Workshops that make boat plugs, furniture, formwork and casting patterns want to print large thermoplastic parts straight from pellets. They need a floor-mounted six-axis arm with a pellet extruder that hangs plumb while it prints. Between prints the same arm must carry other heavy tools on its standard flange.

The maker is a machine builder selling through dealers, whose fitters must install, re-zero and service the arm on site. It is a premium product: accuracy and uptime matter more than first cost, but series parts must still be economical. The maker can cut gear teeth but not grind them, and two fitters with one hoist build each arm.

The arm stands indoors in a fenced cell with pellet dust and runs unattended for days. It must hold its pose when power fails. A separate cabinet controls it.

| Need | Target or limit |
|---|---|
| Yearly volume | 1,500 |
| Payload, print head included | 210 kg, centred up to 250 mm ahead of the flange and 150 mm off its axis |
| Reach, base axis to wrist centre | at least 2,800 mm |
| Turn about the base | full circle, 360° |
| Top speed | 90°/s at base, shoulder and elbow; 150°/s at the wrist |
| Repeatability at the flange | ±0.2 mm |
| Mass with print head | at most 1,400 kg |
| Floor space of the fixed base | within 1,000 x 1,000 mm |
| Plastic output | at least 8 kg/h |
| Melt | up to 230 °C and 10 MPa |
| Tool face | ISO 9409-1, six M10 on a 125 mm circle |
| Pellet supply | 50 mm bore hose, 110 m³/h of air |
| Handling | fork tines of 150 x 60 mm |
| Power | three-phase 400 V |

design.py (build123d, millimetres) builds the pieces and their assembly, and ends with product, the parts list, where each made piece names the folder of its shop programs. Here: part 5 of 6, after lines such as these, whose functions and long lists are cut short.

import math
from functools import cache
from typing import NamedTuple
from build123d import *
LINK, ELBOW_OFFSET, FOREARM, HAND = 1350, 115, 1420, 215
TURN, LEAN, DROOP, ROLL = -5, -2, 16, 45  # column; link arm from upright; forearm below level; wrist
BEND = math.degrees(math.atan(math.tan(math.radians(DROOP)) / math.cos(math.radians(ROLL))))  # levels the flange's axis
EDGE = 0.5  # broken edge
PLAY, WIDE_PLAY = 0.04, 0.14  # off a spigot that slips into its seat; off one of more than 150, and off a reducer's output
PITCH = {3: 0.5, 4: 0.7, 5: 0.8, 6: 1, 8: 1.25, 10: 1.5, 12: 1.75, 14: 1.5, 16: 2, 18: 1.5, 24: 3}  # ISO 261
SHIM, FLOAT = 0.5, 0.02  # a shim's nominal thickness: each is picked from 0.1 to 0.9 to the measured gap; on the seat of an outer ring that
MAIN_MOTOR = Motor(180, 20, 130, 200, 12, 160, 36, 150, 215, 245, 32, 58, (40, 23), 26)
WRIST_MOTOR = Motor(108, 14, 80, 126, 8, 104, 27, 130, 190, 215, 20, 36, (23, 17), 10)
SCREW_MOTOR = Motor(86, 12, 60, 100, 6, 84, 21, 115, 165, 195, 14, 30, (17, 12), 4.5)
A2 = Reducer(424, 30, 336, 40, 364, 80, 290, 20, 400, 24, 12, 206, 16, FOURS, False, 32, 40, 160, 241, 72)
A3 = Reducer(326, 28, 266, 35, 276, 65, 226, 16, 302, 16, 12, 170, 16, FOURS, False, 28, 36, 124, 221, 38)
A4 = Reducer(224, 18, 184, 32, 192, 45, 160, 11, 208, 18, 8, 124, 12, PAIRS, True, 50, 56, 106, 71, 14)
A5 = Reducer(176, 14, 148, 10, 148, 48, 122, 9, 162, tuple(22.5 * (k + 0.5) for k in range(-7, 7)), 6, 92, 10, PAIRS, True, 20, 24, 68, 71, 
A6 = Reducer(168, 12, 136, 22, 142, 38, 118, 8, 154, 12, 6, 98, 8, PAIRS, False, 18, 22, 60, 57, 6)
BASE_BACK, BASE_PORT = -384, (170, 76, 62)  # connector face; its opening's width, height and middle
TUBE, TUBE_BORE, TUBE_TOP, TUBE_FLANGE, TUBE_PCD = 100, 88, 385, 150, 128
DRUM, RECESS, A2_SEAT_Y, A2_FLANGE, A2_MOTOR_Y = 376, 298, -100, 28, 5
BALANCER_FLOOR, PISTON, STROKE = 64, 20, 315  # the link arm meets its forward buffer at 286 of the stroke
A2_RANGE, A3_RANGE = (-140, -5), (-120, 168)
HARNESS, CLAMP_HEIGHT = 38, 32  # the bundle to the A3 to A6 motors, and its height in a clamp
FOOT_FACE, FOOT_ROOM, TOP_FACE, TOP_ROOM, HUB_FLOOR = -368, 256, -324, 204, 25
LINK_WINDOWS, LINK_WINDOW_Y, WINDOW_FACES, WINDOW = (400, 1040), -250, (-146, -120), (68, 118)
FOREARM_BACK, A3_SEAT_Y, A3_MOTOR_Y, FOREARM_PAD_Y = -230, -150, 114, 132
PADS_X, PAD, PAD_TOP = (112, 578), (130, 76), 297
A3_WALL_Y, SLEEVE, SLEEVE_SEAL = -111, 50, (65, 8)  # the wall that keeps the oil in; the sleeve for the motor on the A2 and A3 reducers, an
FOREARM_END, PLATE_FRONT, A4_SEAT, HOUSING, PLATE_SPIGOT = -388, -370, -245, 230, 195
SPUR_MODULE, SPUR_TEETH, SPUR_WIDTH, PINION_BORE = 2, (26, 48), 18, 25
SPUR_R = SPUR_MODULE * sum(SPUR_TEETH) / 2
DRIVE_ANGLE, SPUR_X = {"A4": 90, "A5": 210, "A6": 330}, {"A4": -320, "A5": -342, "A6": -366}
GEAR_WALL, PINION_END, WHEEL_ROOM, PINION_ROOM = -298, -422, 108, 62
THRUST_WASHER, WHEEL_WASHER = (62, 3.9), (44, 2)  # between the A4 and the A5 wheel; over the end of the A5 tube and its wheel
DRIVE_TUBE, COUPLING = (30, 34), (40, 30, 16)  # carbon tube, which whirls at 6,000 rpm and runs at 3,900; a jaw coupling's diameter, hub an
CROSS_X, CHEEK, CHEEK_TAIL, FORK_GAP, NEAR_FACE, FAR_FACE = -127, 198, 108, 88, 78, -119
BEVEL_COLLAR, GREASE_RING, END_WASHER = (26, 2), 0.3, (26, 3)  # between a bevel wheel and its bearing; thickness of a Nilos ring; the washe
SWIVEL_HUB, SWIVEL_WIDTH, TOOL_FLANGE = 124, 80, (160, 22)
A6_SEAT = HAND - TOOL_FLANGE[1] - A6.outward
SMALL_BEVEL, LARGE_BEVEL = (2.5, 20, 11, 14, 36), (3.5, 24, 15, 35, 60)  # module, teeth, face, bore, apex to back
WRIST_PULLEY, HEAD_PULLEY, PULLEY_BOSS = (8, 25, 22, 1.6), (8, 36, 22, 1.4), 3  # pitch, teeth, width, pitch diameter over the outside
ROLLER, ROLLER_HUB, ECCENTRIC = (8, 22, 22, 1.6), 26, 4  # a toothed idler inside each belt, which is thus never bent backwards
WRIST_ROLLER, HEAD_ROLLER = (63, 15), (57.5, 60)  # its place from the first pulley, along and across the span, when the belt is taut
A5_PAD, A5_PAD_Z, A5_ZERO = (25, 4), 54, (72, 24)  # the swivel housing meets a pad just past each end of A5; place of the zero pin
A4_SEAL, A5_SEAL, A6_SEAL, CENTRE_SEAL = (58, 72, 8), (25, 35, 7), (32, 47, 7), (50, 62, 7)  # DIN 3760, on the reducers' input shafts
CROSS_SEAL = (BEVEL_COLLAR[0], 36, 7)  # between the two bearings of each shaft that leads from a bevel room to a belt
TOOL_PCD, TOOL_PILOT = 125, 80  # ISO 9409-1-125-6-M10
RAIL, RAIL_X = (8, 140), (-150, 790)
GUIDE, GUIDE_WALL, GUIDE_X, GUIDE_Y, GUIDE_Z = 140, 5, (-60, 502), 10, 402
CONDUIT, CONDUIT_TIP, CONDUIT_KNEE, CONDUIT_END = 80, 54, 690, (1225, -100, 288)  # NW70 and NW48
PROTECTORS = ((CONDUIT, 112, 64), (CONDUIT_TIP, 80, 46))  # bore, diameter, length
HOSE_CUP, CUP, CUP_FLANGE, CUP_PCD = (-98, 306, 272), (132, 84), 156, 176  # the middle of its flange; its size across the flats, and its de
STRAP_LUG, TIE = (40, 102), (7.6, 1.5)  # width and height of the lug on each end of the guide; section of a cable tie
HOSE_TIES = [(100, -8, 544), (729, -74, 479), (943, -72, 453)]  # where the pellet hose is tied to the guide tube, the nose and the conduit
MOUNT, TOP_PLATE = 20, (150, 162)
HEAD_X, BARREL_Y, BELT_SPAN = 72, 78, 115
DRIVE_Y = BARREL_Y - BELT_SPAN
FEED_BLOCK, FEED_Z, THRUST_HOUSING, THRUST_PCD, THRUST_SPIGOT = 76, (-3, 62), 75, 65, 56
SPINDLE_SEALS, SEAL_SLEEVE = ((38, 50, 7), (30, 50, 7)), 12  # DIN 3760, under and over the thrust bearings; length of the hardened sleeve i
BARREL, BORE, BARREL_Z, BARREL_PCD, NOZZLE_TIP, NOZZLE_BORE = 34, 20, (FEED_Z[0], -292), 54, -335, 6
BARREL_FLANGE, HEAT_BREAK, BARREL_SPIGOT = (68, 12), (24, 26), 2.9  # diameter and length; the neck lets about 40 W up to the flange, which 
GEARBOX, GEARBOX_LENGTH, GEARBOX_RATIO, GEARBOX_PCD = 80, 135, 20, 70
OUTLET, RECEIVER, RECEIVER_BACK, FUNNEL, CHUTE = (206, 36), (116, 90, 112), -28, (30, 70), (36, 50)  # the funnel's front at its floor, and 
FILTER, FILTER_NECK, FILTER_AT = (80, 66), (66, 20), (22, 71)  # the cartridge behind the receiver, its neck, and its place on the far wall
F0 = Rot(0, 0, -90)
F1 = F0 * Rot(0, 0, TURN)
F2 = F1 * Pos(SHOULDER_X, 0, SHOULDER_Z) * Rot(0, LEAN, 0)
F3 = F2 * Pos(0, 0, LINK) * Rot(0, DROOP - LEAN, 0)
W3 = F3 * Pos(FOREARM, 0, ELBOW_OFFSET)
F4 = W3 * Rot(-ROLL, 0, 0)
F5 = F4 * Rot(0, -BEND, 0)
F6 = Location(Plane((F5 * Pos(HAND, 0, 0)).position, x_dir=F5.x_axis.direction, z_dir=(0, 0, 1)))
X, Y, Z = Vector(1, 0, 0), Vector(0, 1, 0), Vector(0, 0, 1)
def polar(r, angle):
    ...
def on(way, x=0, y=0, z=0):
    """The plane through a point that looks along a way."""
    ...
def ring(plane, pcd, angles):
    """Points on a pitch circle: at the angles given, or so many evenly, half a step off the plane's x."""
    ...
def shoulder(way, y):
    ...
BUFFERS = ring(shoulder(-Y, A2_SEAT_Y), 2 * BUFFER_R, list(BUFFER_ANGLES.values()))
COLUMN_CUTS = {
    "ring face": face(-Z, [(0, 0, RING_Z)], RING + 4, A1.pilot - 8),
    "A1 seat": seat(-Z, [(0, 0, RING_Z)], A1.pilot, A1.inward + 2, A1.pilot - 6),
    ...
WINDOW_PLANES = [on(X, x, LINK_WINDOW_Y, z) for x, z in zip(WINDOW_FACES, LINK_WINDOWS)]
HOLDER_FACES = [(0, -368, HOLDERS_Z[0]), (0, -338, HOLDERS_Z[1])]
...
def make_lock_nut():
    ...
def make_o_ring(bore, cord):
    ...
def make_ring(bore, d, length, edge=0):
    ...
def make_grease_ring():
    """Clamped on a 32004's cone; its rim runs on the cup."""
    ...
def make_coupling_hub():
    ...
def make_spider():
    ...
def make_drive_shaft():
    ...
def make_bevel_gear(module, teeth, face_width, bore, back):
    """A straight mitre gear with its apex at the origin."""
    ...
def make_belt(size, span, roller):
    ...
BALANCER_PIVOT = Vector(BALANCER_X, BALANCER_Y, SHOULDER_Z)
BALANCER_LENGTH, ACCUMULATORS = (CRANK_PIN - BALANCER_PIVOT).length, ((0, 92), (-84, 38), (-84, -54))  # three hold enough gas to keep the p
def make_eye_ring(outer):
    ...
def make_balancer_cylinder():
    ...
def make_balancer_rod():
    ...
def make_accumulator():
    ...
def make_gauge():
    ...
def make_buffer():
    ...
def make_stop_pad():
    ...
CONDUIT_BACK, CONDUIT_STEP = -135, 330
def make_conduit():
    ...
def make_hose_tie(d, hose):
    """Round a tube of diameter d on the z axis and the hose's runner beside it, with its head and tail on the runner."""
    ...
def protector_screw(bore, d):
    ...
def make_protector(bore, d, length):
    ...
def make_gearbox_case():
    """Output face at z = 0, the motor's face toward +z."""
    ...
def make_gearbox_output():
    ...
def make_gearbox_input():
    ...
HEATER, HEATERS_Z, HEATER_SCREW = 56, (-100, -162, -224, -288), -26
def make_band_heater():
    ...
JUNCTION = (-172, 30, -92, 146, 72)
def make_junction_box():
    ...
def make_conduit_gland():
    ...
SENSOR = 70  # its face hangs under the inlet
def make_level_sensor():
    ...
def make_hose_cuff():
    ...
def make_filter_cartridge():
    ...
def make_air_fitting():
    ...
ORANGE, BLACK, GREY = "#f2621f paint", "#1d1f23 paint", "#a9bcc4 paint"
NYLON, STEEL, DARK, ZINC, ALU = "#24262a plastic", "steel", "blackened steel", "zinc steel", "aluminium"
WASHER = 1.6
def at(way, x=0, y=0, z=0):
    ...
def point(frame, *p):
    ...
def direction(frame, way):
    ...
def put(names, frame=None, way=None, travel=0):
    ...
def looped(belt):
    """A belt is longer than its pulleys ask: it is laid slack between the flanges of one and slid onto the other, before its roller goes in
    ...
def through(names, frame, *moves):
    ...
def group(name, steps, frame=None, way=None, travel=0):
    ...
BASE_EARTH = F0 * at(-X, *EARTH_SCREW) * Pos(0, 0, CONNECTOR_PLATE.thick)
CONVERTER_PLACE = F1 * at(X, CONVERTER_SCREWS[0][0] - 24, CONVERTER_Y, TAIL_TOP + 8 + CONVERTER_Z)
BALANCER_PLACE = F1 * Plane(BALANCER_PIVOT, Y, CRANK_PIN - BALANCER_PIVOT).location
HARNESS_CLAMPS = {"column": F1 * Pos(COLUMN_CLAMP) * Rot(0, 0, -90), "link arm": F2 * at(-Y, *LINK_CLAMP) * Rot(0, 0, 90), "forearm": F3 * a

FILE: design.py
def shoulder_and_link(b):
    case, motor_place = F1 * shoulder(Y, A2_SEAT_Y).location, F1 * shoulder(Y, A2_MOTOR_Y).location
    a2 = b.reducer("A2", A2, "column", case, "link arm", F2 * at(Y, y=A2_SEAT_Y), "A2 rotor")
    motor = b.motor(MAIN_MOTOR, "column", "A2 rotor", motor_place)
    b.buy("Buffer", "polyurethane stop buffer 44 x 32 with steel sleeve", make_buffer, material="TPU", finish="white plastic")
    seal = b.seal("A2 input seal", (SLEEVE, *SLEEVE_SEAL), "column", F1 * shoulder(-Y, A2_MOTOR_Y - 7).location, "Column-1")
    order = [*group("A2 reducer", [put(a2), b.dowels("link arm", F2 * at(Y, y=A2_SEAT_Y), A2, a2[1])], F1, -Y, 130), b.screws_into("column", F1, COLUMN_CUTS["A2 threads"], 55, A2.plate),
             put(seal, F1, Y, 30), *b.fit_motor("A2 motor", MAIN_MOTOR, "column", motor_place, motor[2]),
             *b.oil_plugs("column", F1, COLUMN_CUTS, "A2"), put([b.copy("Buffer", "column", F1 * at(-Y, *p)) for p in BUFFERS], F1, -Y, 40), b.screws_into("column", F1, COLUMN_CUTS["buffer threads"], 30, 12),
             put(b.copy("Link arm", "link arm", F2), F2, -Y, 200), b.screws("link arm", F2, LINK_CUTS["foot spot faces"].at, -Y, 16, 50),
             put(b.copy("Foot cover", "link arm", F2 * at(-Y, y=FOOT_FACE)), F2, -Y, 10), b.screws_into("link arm", F2, LINK_CUTS["foot cover threads"], 12, 3),
             put([b.copy("Conduit holder", "link arm", F2 * at(-Y, *p) * Rot(0, 0, 90)) for p in HOLDER_FACES], F2, -Y, 10),
             b.washers("link arm", F2, LINK_CUTS["holder threads"].at, -Y, 8, HOLDER_EAR), b.screws_into("link arm", F2, LINK_CUTS["holder threads"], 16, HOLDER_EAR + WASHER)]
    grommets = [b.copy("Harness grommet", "link arm", F2 * window.location) for window in WINDOW_PLANES]
    b.joins += [[grommet, "Link arm-1", "press"] for grommet in grommets]
    order.append(put(grommets, F2, -X, 30))
    b.hinge("A2", "column", "link arm", case, range=[end + 90 - LEAN for end in A2_RANGE])
    b.shaft("A2 rotor", "column", case, "A2", A2.ratio, [a2[2], a2[1]], unit=True)
    b.drive("A2", motor, 6200, 15000, 100)  # stretched out with its payload the arm asks 13,700 N m, of which the counterbalance gives 10,000

    bought = f"hydropneumatic counterbalance cylinder 63/36 x {STROKE}, charged to 150 bar and rated for 350 bar, with three accumulators of 0.75 l, gauge and sealed PTFE-lined spherical bearings GEH25"
    part = lambda name, maker, grams, finish, *threads: b.buy(name, bought, maker, grams=grams, material="steel C45", finish=finish, threads=list(threads))
    ports = [thread(False, 20, 1.5, (*p, 340), (*p, 356)) for p in ACCUMULATORS] + [thread(False, 12, 1.5, (*ACCUMULATORS[1], 380), (*ACCUMULATORS[1], 370))]
    unit = [b.copy(part("Balancer cylinder", make_balancer_cylinder, 16000, BLACK, *ports), "balancer", BALANCER_PLACE), b.copy(part("Balancer rod", make_balancer_rod, 4600, "chrome"), "balancer rod", BALANCER_PLACE),
            *[b.copy(part("Accumulator", make_accumulator, 4500, BLACK, thread(True, 20, 1.5, (0, 0, 340), (0, 0, 354))), "balancer", BALANCER_PLACE * Pos(*p)) for p in ACCUMULATORS],
            b.copy(part("Pressure gauge", make_gauge, 150, STEEL, thread(True, 12, 1.5, (0, 0, 380), (0, 0, 372))), "balancer", BALANCER_PLACE * Pos(*ACCUMULATORS[1]))]
    for name, outer, grams, bodies in (("Eye outer ring", True, 90, ("balancer", "balancer rod")), ("Eye inner ring", False, 130, ("column", "link arm"))):  # 42 kN on 730 mm2, a fifth of what the lining bears; 57 kN at the peak pressure, under a third
        b.buy(name, bought, make_eye_ring, outer, grams=grams, material="bearing steel 100Cr6", finish=STEEL)
        unit += [b.copy(name, body, BALANCER_PLACE * at(X, z=z)) for body, z in zip(bodies, (0, BALANCER_LENGTH))]
    for outer_ring, eye in zip(unit[-4:-2], unit):
        b.press(outer_ring, eye)
    order.append(put(unit, F1, Z, 120))
    for body, frame, cuts in (("column", F1, COLUMN_CUTS), ("link arm", F2, LINK_CUTS)):
        order += [put(b.copy("Balancer pin", body, frame * at(Y, *cuts["pin face"].at[0])), frame, -Y, 110), b.screws_into(body, frame, cuts["pin thread"], 14, 6),
                  b.pipe_clamp("Harness clamp", HARNESS, CLAMP_HEIGHT, body, HARNESS_CLAMPS[body])]
    b.hinge("balancer swing", "column", "balancer", F1 * at(Y, *BALANCER_PIVOT), range=[-22, 22])
    b.joints.append({"name": "balancer stroke", "type": "slide", "on": "balancer", "moves": "balancer rod", "at": list(BALANCER_PLACE.position), "axis": direction(BALANCER_PLACE, Z), "range": [-2, STROKE - 2]})
    return order


def elbow(b):
    case, motor_place = F3 * at(Y, y=A3_SEAT_Y), F3 * at(Y, y=A3_MOTOR_Y) * Rot(0, 0, 90)
    a3 = b.reducer("A3", A3, "forearm", case, "link arm", F2 * at(Y, 0, A3_SEAT_Y, LINK), "A3 rotor")
    motor = b.motor(MAIN_MOTOR, "forearm", "A3 rotor", motor_place, -90)
    forearm = b.copy("Forearm", "forearm", F3)
    seal = b.seal("A3 input seal", (SLEEVE, *SLEEVE_SEAL), "forearm", F3 * at(-Y, y=A3_WALL_Y + 1 + SLEEVE_SEAL[1]), forearm)
    b.hinge("A3", "link arm", "forearm", case, range=[end - 90 - DROOP + LEAN for end in A3_RANGE])
    b.shaft("A3 rotor", "forearm", case, "A3", -A3.ratio, [a3[2], a3[1]], unit=True)
    b.drive("A3", motor, 5600, 12000, 100)
    return [*group("forearm", [put(forearm), put(seal, F3, -Y, 60), *group("A3 reducer", [put(a3), b.dowels("link arm", F2 * at(Y, 0, A3_SEAT_Y, LINK), A3, a3[1])], F3, -Y, 270), b.screws_into("forearm", F3, FOREARM_CUTS["A3 threads"], 45, A3.plate),
                               put([b.copy("Buffer", "forearm", F3 * at(-Y, *p)) for p in A3_BUFFERS], F3, -Y, 40), b.screws_into("forearm", F3, FOREARM_CUTS["buffer threads"], 30, 12),
                               b.pipe_clamp("Harness clamp", HARNESS, CLAMP_HEIGHT, "forearm", HARNESS_CLAMPS["forearm"])], F3, Y, 100),
            b.screws("link arm", F2, LINK_CUTS["top spot faces"].at, -Y, 16, 50), put(b.copy("Top cover", "link arm", F2 * at(-Y, 0, TOP_FACE, LINK)), F2, -Y, 10),
            b.screws_into("link arm", F2, LINK_CUTS["top cover threads"], 12, 3), *b.fit_motor("A3 motor", MAIN_MOTOR, "forearm", motor_place, motor[2]), *b.oil_plugs("forearm", F3, FOREARM_CUTS)]

def wrist(b):
    bevels = {size: b.buy(name, f"hardened mitre gear, module {size[0]}, {size[1]} teeth, bore {size[3]}", make_bevel_gear, *size, material="case-hardening steel 16MnCr5", finish=DARK)
              for name, size in (("Small bevel gear", SMALL_BEVEL), ("Large bevel gear", LARGE_BEVEL))}
    # It bears 60 N m at 2,100 rpm; A5 asks 42 at its peak, and is set to 700 N a strand, A6 to 550
    b.buy("Wrist belt", "toothed belt 456-8M-21, carbon cord", make_belt, WRIST_PULLEY, -CROSS_X, WRIST_ROLLER, material="rubber", finish="black rubber")
    b.buy("Grease ring", "Nilos ring 32004 AV", make_grease_ring, material="galvanised steel DX51D", finish=ZINC)

    def spur_gear(name, teeth, bore):
        return b.buy(name, f"hardened and ground spur gear, quality 6, module {SPUR_MODULE}, {teeth} teeth, bore {bore} H7", turned, gear(SPUR_MODULE, teeth, SPUR_WIDTH, bore), material="case-hardening steel 16MnCr5", finish=STEEL)

    def keyed(piece, body, place, shaft, key_place, size, middle, way, join="press", travel=40):
        """A hub over its key: pressed up to the shoulder that takes its thrust or, where the shaft is thin or can't be backed, slid on with retaining compound, which takes up its play."""
        hub = b.copy(piece, body, place)
        b.joins.append([hub, shaft, join])
        return hub, [b.key(body, key_place, size, middle, 16), put(hub, key_place, way, travel)]

    def cone_spacer(body, place, tapers):
        length = tapers[1] - tapers[0] - TAPER
        return b.ring(f"{'Short' if tapers == NEAR_TAPERS else 'Long'} cone spacer", "hardened spacer ring, ground outside and to fit,", (20.1, BEVEL_COLLAR[0], length, EDGE), body, place, travel=80)

    def bevel_shaft(name, piece, size, place, tapers, holder, holder_body, holder_place, belted=True):
        """A shaft with its bevel wheel, in two taper roller bearings whose preload a ground spacer sets: shaft, wheel, holder, steps.
        The holder's shim brings the wheel to the mounting distance that is marked on it.
        Under a belt, a lip seal on the spacer keeps the gears' fluid grease in, and the outer bearing is packed with stiff grease behind its Nilos ring."""
        shaft, housing = b.copy(piece, name, place), b.copy(holder, holder_body, holder_place)
        wheel, keying = keyed(bevels[size], name, place, shaft, place, size[3], size[4] - 10, -Z)
        inner, outer = (b.bearing("32004", holder_body, name, place * Pos(0, 0, z), shaft, housing) for z in tapers)
        spacer = cone_spacer(name, place * Pos(0, 0, tapers[0] + TAPER), tapers)
        if belted:  # the spacer goes into the seal from behind its lip
            seal = b.seal("Cross shaft seal", CROSS_SEAL, holder_body, place * at(-Z, z=(sum(tapers) + TAPER + CROSS_SEAL[2]) / 2), housing)
            between = [*group(f"sealed {holder.lower()}", [put(housing), put(seal, place, Z, 40)], place, Z, 100), spacer]
        else:
            between = [spacer, put(housing, place, Z, 100)]
        return shaft, wheel, housing, [put(shaft), *keying, put(inner, place, Z, 100), *between, put(outer, place, Z, 70)]

    def flange_shim(body, place, z):
        return put(b.copy("Flange shim", body, place * Pos(0, 0, z)), place, -Z, z)

    # the swivel housing with the A6 cartridge, which is sealed and set on the bench, the A6 reducer and the tool flange
    a6_case, a6_apex, flange = F5 * at(-X, A6_SEAT), F5 * at(X), F6 * at(X, -TOOL_FLANGE[1])
    a6 = b.reducer("A6", A6, "swivel", a6_case, "head", F6 * at(-X, A6_SEAT - HAND), "A6 input")
    swivel_housing = b.copy("Swivel housing", "swivel", F5)
    _, a6_pinion, a6_cartridge, last = bevel_shaft("A6 input", "A6 input shaft", SMALL_BEVEL, a6_apex, A6_TAPERS, "A6 cartridge", "swivel", a6_apex, belted=False)
    b.buy("Shaft nut", "self-locking slotted nut M20 x 1", make_round_nut, 20, 32, 9, material="steel C45", finish=DARK, threads=[thread(False, 20, 1, (0, 0, 0), (0, 0, 9))])
    last += [put(b.copy("Shaft nut", "A6 input", a6_apex * Pos(0, 0, A6_TAPERS[1] + TAPER)), F5, X, 50), through(b.key("A6 input", a6_apex, 18, A6_KEY_X, 22)["put"], a6_apex, X * 4, Z * 40),
             put(b.seal("A6 input seal", A6_SEAL, "swivel", a6_apex * Pos(0, 0, A6_FRONT - A6_SEAL[2]), a6_cartridge), F5, X, 20), flange_shim("swivel", a6_apex, A6_FLOOR),
             put(b.copy(b.buy("Cartridge O-ring", "ORING {}x{}".format(*A6_RING), make_o_ring, *A6_RING), "swivel", a6_apex * Pos(0, 0, sum(A6_GROOVE[1:]) / 2)), F5, -X, 100)]
    swivel = [put(swivel_housing), *group("A6 cartridge", last, F5, X, 150), b.screws("swivel", a6_apex, A6_CARTRIDGE.cuts["holes"].at, Z, 6, 16),
              *group("A6 reducer", [put(a6), b.dowels("head", F6 * at(-X, A6_SEAT - HAND), A6, a6[1])], F5, X, 60),
              b.screws_into("swivel", F5, SWIVEL_CUTS["A6 threads"], 20, A6.plate), *b.oil_plugs("swivel", F5, SWIVEL_CUTS),
              put(b.copy("Tool flange", "head", flange), F6, X, 20), b.screws("head", flange, FLANGE.cuts["holes"].at, Z, 8, 25)]

    # the wrist body: A5 reducer and its belt on the far side, the A6 train on the near side
    a5_case, side_seat, near_seat, far_seat = F4 * at(-Y, y=A5_SEAT), F5 * at(Y), F4 * at(Y, CROSS_X), F4 * at(-Y, CROSS_X)
    body = b.copy("Wrist body", "wrist", F4)
    a5 = b.reducer("A5", A5, "wrist", a5_case, "swivel", F5 * at(-Y, y=A5_SEAT), "A5 input")
    side_place, near_place, far_place = side_seat * Rot(0, 0, 9), near_seat * Rot(0, 0, 9), far_seat * Rot(0, 0, 7.5)
    side = bevel_shaft("A6 side shaft", "A6 cross shaft", SMALL_BEVEL, side_place, NEAR_TAPERS, "Side hub", "swivel", side_seat)
    near = bevel_shaft("A6 cross shaft", "A6 cross shaft", SMALL_BEVEL, near_place, NEAR_TAPERS, "Near cartridge", "wrist", near_seat)
    far = bevel_shaft("A5 cross shaft", "A5 cross shaft", LARGE_BEVEL, far_place, FAR_TAPERS, "Far cartridge", "wrist", far_seat)
    support = b.bearing("61818", "wrist", "swivel", F4 * at(Y, y=NEAR_FACE - 18), side[2], body)
    cap = b.copy("A5 cap", "wrist", a5_case)
    a5_seal = b.seal("A5 input seal", A5_SEAL, "wrist", a5_case * at(-Z, z=CAP_RECESS + A5_SEAL[2]), cap)
    b.buy("Stop pad", "polyurethane stop pad {} x {} with M6 stud".format(*A5_PAD), make_stop_pad, material="TPU", finish=NYLON, threads=[thread(True, 6, PITCH[6], (0, 0, 0), (0, 0, -8))])
    hand = [put(body), *[put(b.copy("Stop pad", "wrist", F4 * at(way, CROSS_X, 0, A5_PAD_Z * way.Z)), F4, way, 10) for way in (Z, -Z)], *group("swivel", swivel, F5, X, 170),
            *[b.ring("Lug shim", "shim ring DIN 988", (6.1, 12, SHIM), "wrist", far_seat * Pos(p), travel=20) for p in lug_ring(on(Z, z=-LUG_FLOOR))],
            *group("far cartridge", far[3], F4, -Y, 100), b.screws("wrist", far_seat, LUGGED_CARTRIDGE.cuts["holes"].at, Z, 6, 20),
            *group("A5 reducer", [put(a5), b.dowels("swivel", F5 * at(-Y, y=A5_SEAT), A5, a5[1])], F4, -Y, 100), b.carrier_screws("swivel", F5 * at(-Y, y=A5_SEAT), A5),
            *group("A5 cap", [put(cap), put(a5_seal, F4, Y, 25)], F4, -Y, 80), b.screws("wrist", a5_case, A5_CAP.cuts["holes"].at, Z, A5.case_screw, 45),
            put(b.bearing("6004", "wrist", "A5 input", a5_case * Pos(0, 0, CAP_LENGTH - 12), a5[2], cap), F4, -Y, 60), *b.oil_plugs("wrist", a5_case, A5_CAP.cuts),
            *group("side hub", side[3] + [put(support, F4, -Y, 70), flange_shim("swivel", side_seat, SWIVEL_WIDTH / 2)], F4, Y, 70), b.screws("swivel", side_seat, SIDE_HUB.cuts["holes"].at, Z, 6, 40)]

    # the A4 reducer, with the A5 tube and the A6 shaft through it
    a4_case, a4_out, axis, apex = W3 * at(-X, A4_SEAT), F4 * at(-X, A4_SEAT), F4 * at(X), F4 * at(-X, CROSS_X)
    a4 = b.reducer("A4", A4, "forearm", a4_case, "wrist", a4_out, "A4 input")
    tube, inner = b.copy("A5 tube", "A5 tube", axis), b.copy("A6 shaft", "A6 shaft", axis)
    b.buy("Needle bearing", "drawn-cup needle bearing HK1512, 15 x 21 x 12", make_ring, 15 + PLAY, 21, 12, EDGE, material="bearing steel 100Cr6", finish=STEEL)
    b.buy("Thrust bearing", "needle thrust bearing AXK1528 with two washers, 15 x 28 x 4", make_ring, 15.1, 28, 3.95, material="bearing steel 100Cr6", finish=STEEL)
    needles = [b.copy("Needle bearing", "A5 tube", axis * Pos(0, 0, x)) for x in (TUBE_X[0], TUBE_X[1] - 12)]
    for needle in needles:
        b.press(needle, tube)
    a5_pinion, a5_keying = keyed(bevels[LARGE_BEVEL], "A5 tube", apex, tube, axis, 35, TUBE_X[1] - 10, Z)
    a6_first, a6_keying = keyed(bevels[SMALL_BEVEL], "A6 shaft", apex, inner, axis, 14, SHAFT_X[1] - 10, Z)
    shim = lambda name, body, bore, d, x: b.ring(name, "shim ring DIN 988", (bore + 0.1, d, SHIM), body, axis * Pos(0, 0, x))  # behind each bevel wheel, for its mounting distance
    shafts = [put(tube), put(needles[0], axis, -Z, 20), put(needles[1], axis, Z, 20), put(b.bearing("6007", "wrist", "A5 tube", axis * Pos(0, 0, A4_OUT - 14), tube, a4[1]), axis, -Z, 150),
              shim("Tube shim", "A5 tube", 35, 45, TUBE_X[1] - 20), *a5_keying,
              *group("A6 shaft", [put(inner), shim("Shaft shim", "A6 shaft", 15, 28, TUBE_X[1]), put(b.copy("Thrust bearing", "A6 shaft", axis * Pos(0, 0, TUBE_X[1] + SHIM + 0.05)), axis, Z, 40), *a6_keying], axis, Z, 240)]
    wheels = {name: keyed(spur_gear(f"{name} wheel", SPUR_TEETH[1], size), moving, frame * Pos(0, 0, SPUR_X[name]), shaft, frame, size, SPUR_X[name] + 9, -Z, "glue")
              for name, moving, frame, shaft, size in (("A4", "A4 input", W3 * at(X), a4[2], 50), ("A5", "A5 tube", axis, tube, 35), ("A6", "A6 shaft", axis, inner, 15))}
    # The case's screws hang in its flange from here on. Once the wrist is on the forearm, A4 is turned by hand until the gap between the cheeks lets a straight driver onto each
    case_screws = [b.screws("forearm", W3, ring(on(X, A4_SEAT), A4.case_pcd, angles), X, A4.case_screw, length, A4.plate) for angles, length in ((LONG_ANGLES, 180), (SHORT_ANGLES, 30))]
    hand += [*group("A4 reducer", [put(a4), b.dowels("wrist", a4_out, A4, a4[1]), *group("wrist shafts", shafts, axis, Z, 200), *case_screws], axis, -Z, 80), b.carrier_screws("wrist", a4_out, A4),
             wheels["A4"][1][0], *group("near cartridge", near[3] + [flange_shim("wrist", near_seat, NEAR_FLOOR)], F4, Y, 80), b.screws("wrist", near_seat, BEARING_CARTRIDGE.cuts["holes"].at, Z, 6, 16)]

    # Each pulley clamps what is on its shaft. At rated torque and full speed the taper roller bearings last over 25,000 h, and the two 6004 that straddle the A5 input's pulley 20,000
    pulleys = {}
    for name, place, outer in (("A6 side shaft", side_place, NEAR_FACE), ("A6 cross shaft", near_place, NEAR_FACE), ("A5 cross shaft", far_place, -FAR_FACE), ("A5 input", F4 * at(-Y), -FAR_FACE)):
        up = lambda z: place * Pos(0, 0, outer + z)
        pulleys[name], fitting = b.pulley("Wrist pulley", WRIST_PULLEY, "cross" not in name, name, up(0))
        fitting.insert(0, b.key(name, place, 20, outer + PULLEY_FLOOR / 2, 16))
        if name == "A5 input":
            hand += [*fitting, cone_spacer(name, up(PULLEY_FLOOR), NEAR_TAPERS), put(b.bearing("6004", "wrist", name, up(BRIDGE_BEARING_Z), None, None), place, Z, 20), *b.end_screw(name, up(A5_INPUT_END + EDGE))]
        else:
            hand += [put(b.copy("Grease ring", name, up(-GREASE_RING)), place, Z, 30), *fitting, *b.end_screw(name, up(PULLEY_FLOOR))]
    cheeks = [F4 * at(way, y=y) for way, y in ((Y, NEAR_FACE), (-Y, FAR_FACE))]
    belts = [b.copy("Wrist belt", "wrist", cheek * Pos(CROSS_X, 0, 0)) for cheek in cheeks]
    bridge = [put(b.copy("A5 bridge", "wrist", cheeks[1]), cheeks[1], Z, 55), b.screws("wrist", cheeks[1], A5_BRIDGE.cuts["holes"].at, Z, 5, 55)]  # before the belt is tensioned
    for belt, cheek, name, cover, more in zip(belts, cheeks, ("A6", "A5"), ("Near cover", "Far cover"), ([], bridge)):
        hand += [looped(belt), *b.roller(f"{name} roller", "wrist", cheek * Pos(*ROLLER_AT) * Rot(0, 0, 180), f"{name} cross shaft", pulleys[f"{name} cross shaft"], belt), *more,
                 put(b.copy(cover, "wrist", cheek), cheek, Z, 60), b.screws("wrist", cheek, NEAR_COVER_CUTS["sinks"].at, Z, 5, 22)]

    # the wrist housing with the three spur pairs
    housing_place = W3 * at(X, PLATE_FRONT)
    housing, plate = b.copy("Wrist housing", "forearm", housing_place), b.copy("Bearing plate", "forearm", W3 * at(X, FOREARM_END))
    a4_seal = b.seal("A4 input seal", A4_SEAL, "forearm", housing_place * Pos(0, 0, A4_FLOOR - A4_SEAL[2]), housing)
    dowels = [b.copy("Dowel 10x20", "forearm", housing_place * Pos(p)) for p in plate_dowels(on(Z, z=-7))]
    b.joins += [[dowel, housing, "press"] for dowel in dowels]
    hand += group("wrist housing", [put(housing), put(a4_seal, axis, Z, 50), put(dowels, axis, -Z, 20)], axis, -Z, 170)
    bought = "carbon-fibre line shaft 34 x 30 with two backlash-free plug-in jaw couplings, size 19, 21 N m"
    b.buy("Drive tube", bought, make_drive_shaft, grams=480, material="carbon fibre", finish="#17181b plastic")
    b.buy("Coupling hub", bought, make_coupling_hub, material="aluminium 7075-T6", finish=ALU, threads=tapped([(0, COUPLING[0] / 2, -COUPLING[1] / 2)], Y, 5, 10))
    b.buy("Coupling spider", bought, make_spider, material="TPU", finish="#b3262a plastic")
    # The three wheels are one closed stack, from the shoulder of the A4 input to the screw in the end of the A6 shaft: none can move along its key
    b.buy("Thrust washer", "bronze thrust washer, ground to fit, 35 x {} x {}".format(*THRUST_WASHER), make_ring, 35.1, *THRUST_WASHER, material="phosphor bronze", finish="bronze")
    led_in = lambda name: through(wheels[name][1][0]["put"], axis, X * 5, Z * -90)
    behind = {"A4": [put(b.copy("Thrust washer", "A5 tube", axis * Pos(0, 0, SPUR_X["A5"] + SPUR_WIDTH)), axis, -Z, 90), led_in("A5")],
              "A5": [b.ring("Wheel washer", "hardened thrust washer", (15.1, *WHEEL_WASHER), "A6 shaft", axis * Pos(0, 0, TUBE_X[0] - WHEEL_WASHER[1]), -Z, 90),
                     put(b.copy("Thrust bearing", "A6 shaft", axis * Pos(0, 0, SPUR_X["A6"] + SPUR_WIDTH)), axis, -Z, 90), led_in("A6")], "A6": []}
    lines, hubs, pinions, motors = [], [], {}, {}
    for name, angle in DRIVE_ANGLE.items():
        rotor, spin = f"{name} rotor", angle + 180 + 180 / SPUR_TEETH[0]
        line = W3 * at(X, 0, *polar(SPUR_R, angle))
        turned_line = line * Rot(0, 0, spin)
        spindle = b.copy(f"{name} pinion shaft", rotor, turned_line * Pos(0, 0, PINION_END))
        pinions[name], keying = keyed(spur_gear(f"{name} pinion", SPUR_TEETH[0], PINION_BORE), rotor, turned_line * Pos(0, 0, SPUR_X[name]), spindle, turned_line, PINION_BORE, SPUR_X[name] + SPUR_WIDTH / 2, -Z, travel=130)
        front, rear = (b.bearing("6004", "forearm", rotor, line * Pos(0, 0, x), spindle, holder) for x, holder in ((GEAR_WALL, housing), (PLATE_FRONT - 12, plate)))
        hand += [put(wheels[name][0], axis, -Z, 90), *behind[name],
                 *group(f"{name} pinion", [put(spindle), *keying, put(front, line, Z, 20), put(rear, line, -Z, 60), b.key(rotor, turned_line, 20, PINION_END + 17, 22)], line, -Z, 100)]
        ends = [turned_line * Pos(0, 0, MOTOR_END), turned_line * Pos(0, 0, PINION_END) * Rot(180, 0, 0)]
        at_motor, at_pinion = ([put([b.copy(part, rotor, end) for part in ("Coupling hub", "Coupling spider")], end, Z, 40), b.set_screw(rotor, end, 20, -COUPLING[1] / 2)] for end in ends)
        hubs += at_pinion
        shaft = [*at_motor, put(b.copy("Drive tube", rotor, turned_line), line, Z, 30)]
        upright = -90 if angle == 90 else 90
        motor_place = line * Pos(0, 0, FOREARM_BACK - FOREARM) * Rot(0, 0, upright) * Rot(180, 0, 0)
        motors[name] = b.motor(WRIST_MOTOR, "forearm", rotor, motor_place, upright - spin)
        lines += b.fit_motor(f"{name} motor", WRIST_MOTOR, "forearm", motor_place, motors[name][2] + shaft, 1270)  # the shaft comes and goes with its motor; its jaws are led into the spider through the opening in the neck
    # The spacer is ground so that the A6 shaft floats 0.1 on its thrust bearings. A draw bolt in the shaft's end pulls the 6201 up to its shoulder, so no force goes through the bevel teeth; the plate slides over it
    tail_end = [(0, 0, SHAFT_X[0] - EDGE)]
    hand += [b.ring("Wheel spacer", "spacer ring, ground to fit,", (15.1, 18, SPUR_X["A6"] - PLATE_FRONT), "A6 shaft", axis * Pos(0, 0, PLATE_FRONT), -Z, 20),
             put(b.bearing("6201", "forearm", "A6 shaft", axis * Pos(*tail_end[0]), inner, None), axis, -Z, 20), b.washers("A6 shaft", axis, tail_end, -Z, 6), b.screws("A6 shaft", axis, tail_end, -Z, 6, 12, WASHER),
             put(plate, axis, -Z, 60), *hubs]

    # The A5 tube and the A6 shaft run through A4, and the A6 belt past A5: the A5 motor turns with A4 too, and the A6 motor with A4 and A5. Each couple names one joint
    spur = lambda name, drive: b.shaft(f"{name} rotor", "forearm", W3 * at(X, 0, *polar(SPUR_R, DRIVE_ANGLE[name])), drive, -SPUR_TEETH[1] / SPUR_TEETH[0], [pinions[name], wheels[name][0]])
    # The ranges are the bare arm's: with this head and its hoses the controller allows A1, A4, A5 and A6 less
    b.hinge("A4", "forearm", "wrist", axis, range=[ROLL - 350, ROLL + 350])
    b.shaft("A4 input", "forearm", axis, "A4", A4.ratio, [a4[2], a4[1]], unit=True)
    spur("A4", "A4 input")
    b.hinge("A5", "wrist", "swivel", a5_case, range=[-125 - BEND, 125 - BEND])
    b.shaft("A5 input", "wrist", a5_case, "A5", A5.ratio, [a5[2], a5[1]], unit=True)
    b.shaft("A5 cross shaft", "wrist", far_place, "A5 input", None, [pulleys["A5 cross shaft"], pulleys["A5 input"]], belt=belts[1])
    b.shaft("A5 tube", "wrist", axis, "A5 cross shaft", 1, [a5_pinion, far[1]])
    spur("A5", "A5 tube")
    b.hinge("A6", "swivel", "head", a6_apex, range=[-350, 350])
    b.shaft("A6 input", "swivel", a6_apex, "A6", A6.ratio, [a6[2], a6[1]], unit=True)
    b.shaft("A6 side shaft", "swivel", side_place, "A6 input", -1, [side[1], a6_pinion])
    b.shaft("A6 cross shaft", "wrist", near_place, "A6 side shaft", None, [pulleys["A6 cross shaft"], pulleys["A6 side shaft"]], belt=belts[0])
    b.shaft("A6 shaft", "wrist", axis, "A6 cross shaft", 1, [a6_first, near[1]])
    spur("A6", "A6 shaft")
    b.drive("A4", motors["A4"], 1150, 2600, 179)
    b.drive("A5", motors["A5"], 1100, 2400, 172, **{"with": "A4"})
    b.drive("A6", motors["A6"], 850, 1500, 220, **{"with": "A5"})

    shells = [b.copy(name, "forearm", W3) for name in ("Right shell", "Left shell")]
    b.joins += [[shell, housing, "clamp"] for shell in shells]
    return [*group("wrist", hand, W3, X, 60), *b.oil_plugs("forearm", housing_place, WRIST_HOUSING.cuts), *lines,
            put(shells[0], W3, -Y, 150), put(shells[1], W3, Y, 150), b.screws("forearm", W3, [(x, 16, z) for x, z in SHELL_SCREWS], Y, 4.8, 32)]


def hose_guide(b):
    guide, rail = F3 * Pos(0, GUIDE_Y, GUIDE_Z), F3 * Pos(0, GUIDE_Y, PAD_TOP)
    b.buy("Conduit", "corrugated polyamide conduit NW70 and NW48, made up with the head's lines", make_conduit, grams=3800, material="PA6", finish="#17181b plastic")
    conduit = b.copy("Conduit", "forearm", F3)
    large, small = (b.buy(name, f"conduit protector for {size[0]} mm", make_protector, *size, material="PA6", finish="#2b2e34 plastic", threads=tapped([(protector_screw(*size[:2]), -1, 0)], Y, 4, 13))
                    for name, size in zip(("Large protector", "Small protector"), PROTECTORS))
    front = F3 * CONDUIT_FRONT.location

    def protector(name, place, travel):
        ring_copy, size = b.copy(name, "forearm", place), PROTECTORS[name == small]
        b.joins.append([ring_copy, conduit, "clamp"])
        return [put(ring_copy, place, Z, travel), b.screws("forearm", place, [(protector_screw(*size[:2]), 8, 0)], Y, 4, 20, travel=60)]

    rings = [step for name, z in ((large, 165), (large, 305), (small, 415), (small, 520)) for step in protector(name, front * Pos(0, 0, z) * Rot(0, 0, 180), 440)]
    parts = [put(conduit), *rings, put(b.copy("Guide nose", "forearm", guide * Pos(GUIDE_X[1], 0, 0)), F3, -X, 900), put(b.copy("Return spring", "forearm", guide * at(X, SPRING_X[0])), F3, -X, 680),
             *protector(large, guide * at(-X, SPRING_X[0] - PROTECTORS[0][2] / 2), 150), put(b.copy("Guide tube", "forearm", guide * at(X, (sum(GUIDE_X) - GUIDE_LENGTH) / 2)), F3, -X, 680), put(b.copy("Guide clamp", "forearm", guide * Pos(GUIDE_X[0], 0, 0) * Rot(0, 0, 180)), F3, -X, 110)]
    ties, runners = [], []
    for (name, (plane, d, hose)), held, length in zip(HOSE_SEATS.items(), ("Guide tube-1", "Guide nose-1", conduit), (750, 710, 540)):
        place = F3 * plane.location
        runner, tie = (b.copy(piece, "forearm", place) for piece in (f"{name} runner", b.buy(f"Hose tie {length}", f"cable tie {TIE[0]} x {length}", make_hose_tie, d, hose, material="PA6", finish=NYLON)))
        b.joins += [[tie, held, "tie"], [tie, runner, "tie"]]
        ties.append(tie)
        runners.append(put(runner, place, X, 40))
    cup, cup_feet = F3 * at(X, *HOSE_CUP), [(x, y, 4) for x, y in CUP_EARS]
    b.buy("Lock nut M6", "ISO7040 M6", make_lock_nut)
    return [put(b.copy("Guide rail", "forearm", rail), F3, Z, 20), b.screws_into("forearm", F3, FOREARM_CUTS["rail threads"], 25, RAIL[0]),
            *group("hose guide", parts, F3, Z, 60), b.washers("forearm", rail, GUIDE_RAIL.cuts["clamp threads"].at, Z, 8, GUIDE_EAR), b.screws_into("forearm", rail, GUIDE_RAIL.cuts["clamp threads"], 16, GUIDE_EAR + WASHER),
            put([b.copy("Elbow bracket", "forearm", F3 * Plane((378, FOREARM_PAD_Y, 0), -Z, Y).location), b.copy("Cup bracket", "forearm", F3 * Plane((CUP_SCREWS[0][0] - 20, FOREARM_PAD_Y, 0), Z, Y).location)], F3, Y, 12),
            b.screws("forearm", F3, BRACKET_SCREWS, Y, 8, 16, ELBOW_BRACKET.thick), b.screws("forearm", F3, CUP_SCREWS, Y, 8, 16, CUP_SHEET),
            put(b.copy("Hose cup", "forearm", cup), cup, Z, 20), b.washers("forearm", cup, cup_feet, Z, 6), b.screws("forearm", cup, cup_feet, Z, 6, 20, WASHER),
            put([b.copy("Lock nut M6", "forearm", cup * at(-Z, x, y, -CUP_SHEET)) for x, y in CUP_EARS], cup, -Z, 12), *runners, {"put": ties, "in_place": "tied"}]


BARREL_PLACE, GEARBOX_PLACE = F6 * Pos(HEAD_X, BARREL_Y, 0), F6 * at(-Z, HEAD_X, DRIVE_Y, TOP_PLATE[0])
SCREW_MOTOR_PLACE, MOUNT_PLACE = GEARBOX_PLACE * Pos(0, 0, GEARBOX_LENGTH) * Rot(0, 0, -90), F6 * at(X)
RECEIVER_PLACE = F6 * RECEIVER_FOOT.offset(TOP_PLATE[1]).location
LID_PLACE, HEAD_EARTH = RECEIVER_PLACE * Pos(RECEIVER_MIDDLE, 0, RECEIVER[2]), BARREL_PLACE * Pos(0, 0, FEED_Z[0]) * at(-Y, *FEED_CHAMBER.cuts["earth thread"].at[0]) * Rot(0, 0, 90)
BARREL_EARTH = BARREL_PLACE * at(-Z, -BARREL_PCD / 2, 0, BARREL_NECK[1]) * Rot(0, 0, 110)  # its wire runs behind the motor
AIR_INLET = BARREL_PLACE * at(Y, AIR_X, FEED_BLOCK / 2, AIR_Z)

def print_head(b):
    barrel, mount, deck, feed, line = BARREL_PLACE, MOUNT_PLACE, F6 * Pos(0, 0, TOP_PLATE[0]), BARREL_PLACE * Pos(0, 0, FEED_Z[0]), RECEIVER_PLACE
    dowel = b.copy("Dowel 10x20", "head", mount * Pos(TOOL_PCD / 2, 0, -9.5))
    b.press(dowel, "Tool flange-1")
    centring = b.copy("Centring ring", "head", mount * Pos(0, 0, -8))
    b.buy("Junction box", "terminal box 116 x 80 x 72 with terminals, heater fuses and over-temperature cut-out", make_junction_box, grams=650, material="PC", finish="#8b8f93 plastic",
          threads=[thread(False, 40, 1.5, (*GLAND_AT, 0), (*GLAND_AT, 10)), *tapped([(*p, 0) for p in JUNCTION_SCREWS], -Z, 5, 10)])
    b.buy("Conduit gland", "conduit fitting NW48, M40", make_conduit_gland, material="PA6", finish=NYLON, threads=[thread(True, 40, 1.5, (0, 0, 0), (0, 0, -MOUNT - 9))])
    order = [put([dowel, centring], F6, X, 20),
             *group("mount", [put(b.copy("Mount plate", "head", mount)), put(b.copy("Junction box", "head", mount * Pos(0, 0, MOUNT)), mount, Z, 10), b.screws("head", mount, [(*p, 0) for p in JUNCTION_SCREWS], -Z, 5, 30),
                              put(b.copy("Conduit gland", "head", mount * at(-Z, *GLAND_AT)), mount, -Z, 40)], F6, X, 30), b.screws("head", mount, MOUNT_PLATE.cuts["holes"].at, Z, 10, 22)]

    spindle, screw, housing = b.copy("Spindle", "screw", barrel), b.copy("Extruder screw", "screw", barrel), b.copy("Thrust housing", "head", barrel)
    pin = b.copy(b.buy("Cross pin 6x24", "heavy coiled spring pin ISO 8748, 6 x 24", make_ring, 3, 6.05, 24, EDGE, material="spring steel", finish=STEEL), "screw", barrel * at(X, -12, 0, CROSS_PIN_Z))
    b.joins += [[pin, piece, "press"] for piece in (spindle, screw)]
    lower, upper = (b.bearing("32005", "head", "screw", barrel * Pos(0, 0, z), spindle, housing) for z in THRUST_Z)  # both cones turn under the belt's pull, and sit tight; the nut presses the upper one on to its preload
    b.buy("Spindle nut", "self-locking slotted nut M24 x 1.5", make_round_nut, 24, 38, 10, material="steel C45", finish=DARK, threads=[thread(False, 24, 1.5, (0, 0, 0), (0, 0, 10))])
    seals = [b.seal(name, size, "head", barrel * at(way, z=z), housing) for name, size, way, z in zip(("Lower spindle seal", "Upper spindle seal"), SPINDLE_SEALS, (Z, -Z), SEAL_Z)]  # both lips look at the grease
    b.buy("Seal sleeve", f"hardened and ground inner ring IR 25 x {SPINDLE_SEALS[1][0]} x {SEAL_SLEEVE}", make_ring, 25, SPINDLE_SEALS[1][0], SEAL_SLEEVE, EDGE, material="bearing steel 100Cr6", finish=STEEL)
    block, liner = b.copy("Feed block", "head", feed), b.copy("Throat liner", "head", barrel)
    b.press(liner, block)
    b.buy("Head belt", "toothed belt 544-8M-21, carbon cord", make_belt, HEAD_PULLEY, BELT_SPAN, HEAD_ROLLER, material="rubber", finish="black rubber")  # set to 950 N a strand; it bears a pull of 1,885 N, and the peak asks 1,745
    b.buy("Band heater", "band heater 34 x 56, 230 V 400 W, with thermocouple and thermal fuse", make_band_heater, grams=160, material="stainless steel 304", finish="#4a4c55 paint",
          threads=tapped([(HEATER_SCREW, -1, HEATER / 2)], Y, 4, 6))
    b.buy("Air fitting", "push-in fitting M8, 8 mm tube", make_air_fitting, material="brass C360", finish="nickel", threads=[thread(True, 8, 1.25, (0, 0, 0), (0, 0, -7))])
    tube = b.copy("Barrel", "head", barrel)
    heaters = [b.copy("Band heater", "head", barrel * Pos(0, 0, z)) for z in HEATERS_Z]
    b.joins += [[heater, tube, "clamp"] for heater in heaters]

    bought = f"planetary gearbox {GEARBOX_RATIO}:1, size {GEARBOX}, with taper roller bearings for 4 kN across its shaft"
    part = lambda name, maker, grams, **more: b.buy(name, bought, maker, grams=grams, material="steel C45", **{"finish": STEEL, **more})
    threads = tapped(ring(Plane.XY, GEARBOX_PCD, 4), -Z, 6, 14) + tapped(ring(on(Z, z=GEARBOX_LENGTH), SCREW_MOTOR.pcd, 4), Z, 6, 16)
    gearbox = [b.copy(part("Gearbox case", make_gearbox_case, 1900, threads=threads, finish="#9a9da1 paint"), "head", GEARBOX_PLACE), b.copy(part("Gearbox output", make_gearbox_output, 1000), "gearbox output", GEARBOX_PLACE * Rot(0, 0, 180)),
               b.copy(part("Gearbox input", make_gearbox_input, 250), "screw rotor", GEARBOX_PLACE)]
    motor = b.motor(SCREW_MOTOR, "head", "screw rotor", SCREW_MOTOR_PLACE, 90)
    drive_place = F6 * Pos(HEAD_X, DRIVE_Y, 0)
    pulleys, fitting = zip(*[b.pulley("Head pulley", HEAD_PULLEY, body == "screw", body, place * Pos(0, 0, HEAD_PULLEY_Z[0])) for body, place in (("screw", barrel), ("gearbox output", drive_place * Rot(0, 0, 180)))])
    belt_place = barrel * Pos(0, 0, HEAD_PULLEY_Z[0]) * Rot(0, 0, -90)
    belt = b.copy("Head belt", "head", belt_place)
    b.buy("Roller spacer", f"spacer ring 8.4 x 24 x {PULLEY_LIFT}", make_ring, 8.4, 24, PULLEY_LIFT, material="steel C45", finish=STEEL)

    b.buy("Level sensor", "capacitive level sensor M18, 24 V", make_level_sensor, grams=60, material="PBT-GF30", finish="#c9c6bf plastic", threads=[thread(True, 18, 1, (0, 0, 0), (0, 0, -SENSOR))])
    b.buy("Sensor nut", "lock nut M18 x 1", make_nut, 18, 24, 4, material="brass C360", finish="nickel", threads=[thread(False, 18, 1, (0, 0, 0), (0, 0, 4))])
    receiver, shutter = b.copy("Receiver", "head", line), line * SHUTTER_PLANE.offset(SHUTTER_FRAME).location
    b.buy("Filter cartridge", "washable pleated polyester filter cartridge {} x {}, 0.06 m2, with a {} mm rubber neck and hose clip".format(*FILTER, FILTER_NECK[0]), make_filter_cartridge, grams=320, material="TPU", finish=NYLON)
    pad, cartridge = b.copy("Filter pad", "head", line * PAD_PLANE.location), b.copy("Filter cartridge", "head", line * FILTER_PLANE.offset(1).location)
    b.buy("Hose cuff", "hose cuff 50 mm with worm-drive hose clip", make_hose_cuff, grams=70, material="TPU", finish=HOSE_BEIGE)
    cuff = b.copy("Hose cuff", "head", line * INLET_PLANE.offset(2).location * Rot(0, 0, 90))
    b.joins += [[pad, receiver, "glue"], [cartridge, receiver, "clamp"], [cuff, receiver, "clamp"]]
    extruder = [put(b.copy("Top plate", "head", deck)),
                *group("spindle", [put(spindle), put(screw, F6, -Z, 50), put(pin, F6, X, 30), put(lower, F6, Z, 130), put(housing, F6, Z, 140), put(upper, F6, Z, 70),
                                   put(b.copy("Seal sleeve", "screw", barrel * Pos(0, 0, THRUST_Z[1] + 15)), F6, Z, 55), put(seals[0], F6, -Z, 340), put(seals[1], F6, Z, 50),
                                   put(b.copy("Spindle nut", "screw", barrel * Pos(0, 0, THRUST_Z[1] + 15 + SEAL_SLEEVE)), F6, Z, 45), *b.oil_plugs("head", barrel, BEARING_HOUSING.cuts)], F6, -Z, 60),
                *group("feed block", [put(block), put(liner, F6, -Z, 25)], F6, -Z, 350), b.screws_into("head", feed, FEED_CHAMBER.cuts["tie threads"], 110, TOP_PLATE[1] - FEED_Z[1]),
                put(b.copy("Air fitting", "head", AIR_INLET), F6, Y, 12), *b.earth("head", HEAD_EARTH, 10),
                put(tube, F6, -Z, 290), b.screws_into("head", feed, FEED_CHAMBER.cuts["barrel threads"], 25, BARREL_FLANGE[1]), *b.earth("head", BARREL_EARTH, 12),
                *[put(heater, F6, -Z, 280) for heater in heaters], b.screws("head", barrel, [(HEATER_SCREW, 7, z + HEATER / 2) for z in HEATERS_Z], Y, 4, 14), put(b.copy("Nozzle", "head", barrel), F6, -Z, 30),
                *group("gearbox", [put(gearbox), b.key("gearbox output", drive_place * Rot(0, 0, 180), 20, HEAD_PULLEY_Z[0] + PULLEY_KEY, 22)], F6, -Z, 60), b.screws("head", deck, TOP_DECK.cuts["gearbox holes"].at, Z, 6, 25),
                *b.fit_motor("screw motor", SCREW_MOTOR, "head", SCREW_MOTOR_PLACE, motor[2]),
                b.key("screw", barrel, 20, HEAD_PULLEY_Z[0] + PULLEY_KEY, 22), *fitting[0], *fitting[1], looped(belt),
                put(b.copy("Roller spacer", "head", belt_place * Pos(*HEAD_ROLLER) * Pos(ECCENTRIC, 0, -PULLEY_LIFT)), F6, X, 40), *b.roller("head roller", "head", belt_place * Pos(*HEAD_ROLLER), "screw", pulleys[0], belt, 35),
                put(b.copy("Cable stay", "head", F6 * Pos(*STAY_AT, TOP_PLATE[0] - STAY[1])), F6, -Z, 10), b.screws("head", deck, TOP_DECK.cuts["stay hole"].at, Z, 8, 25),
                put(b.copy("Belt guard", "head", F6 * Pos(0, 0, TOP_PLATE[1])), F6, Z, 40), b.screws_into("head", deck, TOP_DECK.cuts["guard threads"], 10, 4),
                put(b.copy("Chute", "head", F6 * CHUTE_AXIS.location), F6, (X - Z).normalized(), 20), b.screws_into("head", feed, FEED_CHAMBER.cuts["chute threads"], 14, CHUTE_FLANGE),
                *group("receiver", [put(receiver), put(pad, line, Y, 10), put(cartridge, line, FILTER_PLANE.z_dir, 30), put(cuff, line, INLET_PLANE.z_dir, 30), put(b.copy("Vent shutter", "head", shutter), shutter, Z, 10), b.screws("head", shutter, [(x, y, 3) for x, y in SHUTTER_SCREWS], Z, 4.2, 13),
                                    *group("lid", [put(b.copy("Receiver lid", "head", LID_PLACE)), put(b.copy("Level sensor", "head", LID_PLACE * Pos(*SENSOR_AT, 3)), F6, Z, 80), put(b.copy("Sensor nut", "head", LID_PLACE * Pos(*SENSOR_AT, -4)), F6, -Z, 80)], F6, Z, 80),
                                    b.screws("head", LID_PLACE, [(x, y, 3) for x, y in LID_SCREWS], Z, 4.2, 16)], F6, Z, 10),
                b.screws("head", deck, [(x, y, -CHUTE_FLANGE - 0.05) for x, y in RECEIVER_SCREWS], -Z, 4.8, 32)]
    b.hinge("screw", "head", "screw", barrel)
    b.shaft("gearbox output", "head", drive_place, "screw", None, [pulleys[1], pulleys[0]], belt=belt)
    b.shaft("screw rotor", "head", drive_place, "gearbox output", GEARBOX_RATIO, [gearbox[2], gearbox[1]], unit=True)
    b.drive("screw", motor, 58, 80, 1200)  # about 10 kg/h at full speed; the driver limits the peak to what the screw's root bears
    return [*order, *group("extruder", extruder, F6, X, 60), b.screws("head", deck, TOP_DECK.cuts["edge holes"].at, Z, 8, 30),
            b.pipe_clamp("Hose clamp", PELLET_HOSE, HOSE_CLAMP_HEIGHT, "head", F6 * Pos(*HOSE_CLAMP_AT, TOP_PLATE[1]))]


# ================================================================ cables and hoses
RUBBER, RESOLVER_GREEN, LEAD_GREY, EARTH_GREEN, HOSE_BEIGE = "black rubber", "#2f5d3a plastic", "#9da1a6 plastic", "#8fae2c plastic", "#d9bfa5 plastic"


def stations(body, frame, *points):
    return [(body, Vector(point(frame, *p))) for p in points]


def tail(body, frame, *lengths):
    """Stations on the axis of a plug or gland, from outside in."""
    return stations(body, frame, *[(0, 0, length) for length in lengths], (0, 0, 0))


def lug(body, place):
    return tail(body, place * at(X, 14, 0, 4.2), 30)


def headings(run):
    legs = [(b[1] - a[1]).normalized() for a, b in zip(run, run[1:])]
    return [(a + b).normalized() for a, b in zip(legs[:1] + legs, legs + legs[-1:])]


def beside(run, across, u, v):
    """A bundle's run, moved to one cable's place in it."""
    moved = []
    for (body, p), way in zip(run, headings(run)):
        across = (across - way * across.dot(way)).normalized()
        moved.append((body, p + across * u + way.cross(across) * v))
    return moved


def cable(d, finish, run):
    return {"d": d, "finish": finish, "through": [[body, list(p), list(way)] for (body, p), way in zip(run, headings(run))]}


def arm_harness(b):
    column, link, arm = (lambda *p, body=body, frame=frame: stations(body, frame, *p) for body, frame in (("column", F1), ("link arm", F2), ("forearm", F3)))
    clamp = lambda body: stations(body, HARNESS_CLAMPS[body], *[(x, 0, CLAMP_HEIGHT) for x in (-45, 0, 45)])
    left = Vector(direction(F1, Y))
    up_the_tube = stations("base", F0, (-150, 0, 56), (-56, 0, 58), (0, 0, 118), (0, 0, 250), (0, 0, TUBE_TOP)) + column((0, 0, 470))
    (low, high), middle = LINK_WINDOWS, LINK_WINDOW_Y
    # The bundle to the elbow crosses the counterbalance over its fixed pin. A loop outside the link arm gives the slack for A2, one behind it that for A3
    round_a2 = (column((-300, -40, 747), (-375, -105, 732)) + clamp("column") + column((-385, -370, 700), (-290, -430, 570), (-100, -445, 500), (110, -435, 550), (235, -412, 680)) + clamp("link arm") +
                link((-100, -398, 305), (-190, -372, 360), (-240, -315, 390), (-215, -262, low), (WINDOW_FACES[0] - 16, middle, low)))
    up_the_link = link(*[(x, middle, z) for x, z in ((WINDOW_FACES[0] + 24, low), (-60, 425), (-20, 500), (-15, 860), (-15, 960), (-45, 1020), (WINDOW_FACES[1] + 22, high), (WINDOW_FACES[1] - 24, high))])
    round_a3 = link((-230, -285, 1035), (-295, -395, 1050), (-310, -490, 1140), (-295, -465, 1250), (-270, -350, 1295), (-255, -200, 1315)) + clamp("forearm")
    bundle = round_a2 + up_the_link + round_a3
    socket = lambda name, u: stations("base", F0, *[(x, SOCKETS[name][1] + u, BASE_PORT[2]) for x in (BASE_BACK + 17, BASE_BACK + 110)])
    converter = lambda k: tail("column", CONVERTER_PLACE * Pos(*BOARD_PLUGS[k], CONVERTER_DEPTH + 50), 30)
    routes = {  # the power cable's last stations, and the resolver cable's
        "A1 motor": (column((-30, 30, 620), (-130, 40, 680), (-270, 30, 650), (-360, 22, 570), (-372, 20, 495)), column((-285, 40, 690), (-320, -10, 620), (-360, -20, 550))),
        "A2 motor": (column((10, 30, 560), (60, 85, 618)), column((-200, 110, 740), (0, 130, 700))),
        "A3 motor": (arm((-185, 125, -25), (-135, 190, 40), (-118, 204, 130), (-98, 204, 174), (-66, 204, 191), (-36, 204, 181)), arm((-195, 140, -45), (-145, 235, 30), (-74, 250, 140), (-20, 248, 184))),
        "A4 motor": (arm((-245, 130, 0), (-290, 165, 130), (-300, 120, 290), (-300, 55, 362), (-300, 5, 355)), arm((-265, 130, -15), (-335, 170, 130), (-345, 125, 290), (-345, 60, 360))),
        "A5 motor": (arm((-205, 90, -75), (-240, 60, -150), (-285, -25, -135)), arm((-215, 95, -60), (-270, 70, -165), (-330, -40, -140))),
        "A6 motor": (arm((-200, 100, -45), (-230, 150, -95), (-280, 115, -125)), arm((-205, 110, -30), (-250, 175, -90), (-325, 110, -125)))}
    wires = []
    for k, (name, (to_power, to_signal)) in enumerate(routes.items()):
        power, signal = (tail(*plug, 30) for plug in b.plugs[name])
        shared = lambda r, angle: beside(bundle, Z, *polar(r, 90 * k + angle)) if k > 1 else []
        riser = socket("Motor socket", 17 * (k - 2.5)) + beside(up_the_tube, left, 20 * (k % 2 - 0.5), 20 * (k // 2 - 1))
        climb = beside(column((0, 0, 470), (-25, 0, 630), (-130, -5, 735), (-300, -40, 747)), left, 20 * (k % 2 - 0.5), 20 * (k // 2 - 2.5))[1:-1] * (k > 1)
        wires += [cable(14 if k < 3 else 11, RUBBER, riser + climb + shared(9.5, 45) + to_power + power),
                  cable(7, RESOLVER_GREEN, converter(k)[::-1] + column((-240 + 8 * k, 30 + 8 * k, 715 + 6 * k)) * (k > 1) + shared(15, 0) + to_signal + signal)]
    return wires + [cable(7, LEAD_GREY, socket("Data socket", 0) + beside(up_the_tube, left, 28, 0) + column((-20, 60, 630), (-150, 95, 700)) + converter(6)),
                    cable(6, EARTH_GREEN, stations("base", F0, (-560, 170, 3), (-440, 185, 14)) + lug("base", BASE_EARTH))]


def converter_leads():
    """From each socket in the lid to its header on the board."""
    ends = [((*socket, CONVERTER_DEPTH - 5), (*header, BOARD_Z + 4)) for socket, header in zip(BOARD_PLUGS, BOARD_HEADERS)]
    return [{"d": 2.5, "finish": LEAD_GREY, "through": [["column", point(CONVERTER_PLACE, *p), direction(CONVERTER_PLACE, -Z)] for p in pair]} for pair in ends]


def head_lines(b):
    arm, head = lambda *p: stations("forearm", F3, *p), lambda *p: stations("head", F6, *p)
    inlet = tail("head", RECEIVER_PLACE * INLET_PLANE.offset(INLET[2]).location, 24)[::-1]
    # The pellet hose is fast only at the head. It slides through its three runners, and the weight of the metre of slack that hangs behind the elbow draws it back
    pellets = (inlet + head(*[(HOSE_CLAMP_AT[0] + x, HOSE_CLAMP_AT[1], TOP_PLATE[1] + HOSE_CLAMP_HEIGHT) for x in (16, -14)], (-130, 64, 286)) +
               arm((1101, -70, 437), *HOSE_TIES[:0:-1], (380, -45, 519), HOSE_TIES[0], (RAIL_EARS[0], -3, GUIDE_Z + STRAP_LUG[1] + PELLET_HOSE / 2 + 1), (-330, -30, 512), (-560, 60, 360), (-700, 240, 130), (-1000, 330, -30)) +
               stations("base", F0, (-1250, 560, 1900), (-1400, 700, 300), (-1600, 900, PELLET_HOSE / 2)))
    lines = [cable(PELLET_HOSE, HOSE_BEIGE, pellets),
             cable(CONDUIT_TIP - 2, "#17181b plastic", tail("forearm", F3 * CONDUIT_FRONT.location * Pos(0, 0, CONDUIT_RUN.length), 60)[::-1] + arm((1400, -215, 262), (1500, -262, 215)) + tail("head", MOUNT_PLACE * at(-Z, *GLAND_AT, -8), 90))]
    reserve = arm((-300, -150, 400), (-390, 60, 430), (-450, 235, 390), (-405, 335, 305), *[(HOSE_CUP[0] + x, *HOSE_CUP[1:]) for x in (-110, -20, 50)])
    lines.append(cable(RESERVE_HOSE, "#17181b plastic", reserve))
    for x in (-HOLDER_PITCH / 2, HOLDER_PITCH / 2):
        holders = stations("link arm", F2, *[(x, y - HOLDER_Z, z) for _, y, z in HOLDER_FACES])
        lines.append(cable(SUPPLY_CONDUIT, "#17181b plastic", stations("base", F0, (900, x - 900, SUPPLY_CONDUIT / 2), (640, x - 640, SUPPLY_CONDUIT / 2)) + stations("link arm", F2, (180 + x, -450, -420), (170 + x, -430, -200), (110 + x, -420, 130), (x, -402, 400)) +
                           holders + stations("link arm", F2, (x, -368, 1150), (x - 60, -385, 1450)) + arm((-210, -330, 290 + x), (-260, -220, 375 + x * 0.8)) + reserve[:1]))
    hanging = arm((CONDUIT_BACK, GUIDE_Y, GUIDE_Z), (-190, GUIDE_Y, 420), (-225, 30, 500), (-225, 100, 460), (-170, 160, 350), (28, 185, 265), (300, 190, 190), (450, 200, 80), (567, 205, -13), (689, 205, -207), (752, 205, -361),
                  (728, 215, -426), (647, 225, -360), (529, 225, -193), (470, 225, 0), (400, 220, 165), (200, 215, 205), (20, 196, 258), *[(HOSE_CUP[0] + 22, HOSE_CUP[1] - y, HOSE_CUP[2]) for y in (92, 46)])
    lines += [cable(8, finish, beside(hanging, Z, *polar(6.5, 90 * k))) for k, finish in enumerate(("#b3262a plastic", "#2a4fb8 plastic", LEAD_GREY, RUBBER))]
    lines.append(cable(30, RUBBER, hanging[11:15]))  # a sleeve gathers the four where they rise again

    gland = lambda k: head(*[(x, GLAND_AT[0] + 20, 56 + 16 * k) for x in (MOUNT + JUNCTION[4], MOUNT + JUNCTION[4] + 40)])
    for k, plug in enumerate(b.plugs["screw motor"]):
        lines.append(cable((10, 7)[k], RUBBER, gland(k) + head((170, -150 - 14 * k, -20), (130, -210 - 14 * k, -120)) + tail(*plug, 50)))
    for k, z in enumerate(HEATERS_Z):
        down_the_stay = head(*[(MOUNT + JUNCTION[4] + x, GLAND_AT[0] + 30 - 6 * k, 40) for x in (0, 24)], *[(STAY_AT[0] + 12 + 5 * k, STAY_AT[1] - 8, level) for level in (-10, -190)], (STAY_AT[0] + 5 * k, -20, -262))
        lines.append(cable(4, RUBBER, down_the_stay + head(*[(HEAD_X + 40, 30, -262)] * (k < 3)) + tail("head", BARREL_PLACE * at(X, 7, -28, z + HEATER / 2), 16)))
    lines.append(cable(6, EARTH_GREEN, head((36, JUNCTION[2], 112), (32, -72, 112), (24, DRIVE_Y, 112), (28, 5, 110), (52, 32, 100)) + lug("head", HEAD_EARTH)))
    lines.append(cable(6, EARTH_GREEN, head((32, JUNCTION[2] - 16, JUNCTION[1]), (30, JUNCTION[2] - 12, 4), (25, -78, -18), (24.5, DRIVE_Y, -19), (25, 8, -19)) + lug("head", BARREL_EARTH)))
    return lines + [cable(5, LEAD_GREY, tail("head", LID_PLACE * Pos(*SENSOR_AT, 37), 16)[::-1] + head((215, 62, 338), (145, 104, 290), (120, 135, 200), (90, 140, 120), (-10, 130, 105), (-50, 0, 130), (-30, -100, 172), (36, GLAND_AT[0], 186)) +
                          tail("head", F6 * Pos(MOUNT + JUNCTION[4] / 2, GLAND_AT[0], JUNCTION[3]), 16)),
                    cable(8, "#2a4fb8 plastic", head((-34, GLAND_AT[0], GLAND_AT[1] + 30), (-70, -60, 150), (-50, 110, 110), (-30, 175, 60), (15, 190, 26)) + tail("head", AIR_INLET * Pos(0, 0, 6), 30))]


LAYER, NEXT_PRINT = 220, (-150, -1080, -1240)  # radius of the layer; the way to the first layer of the next print
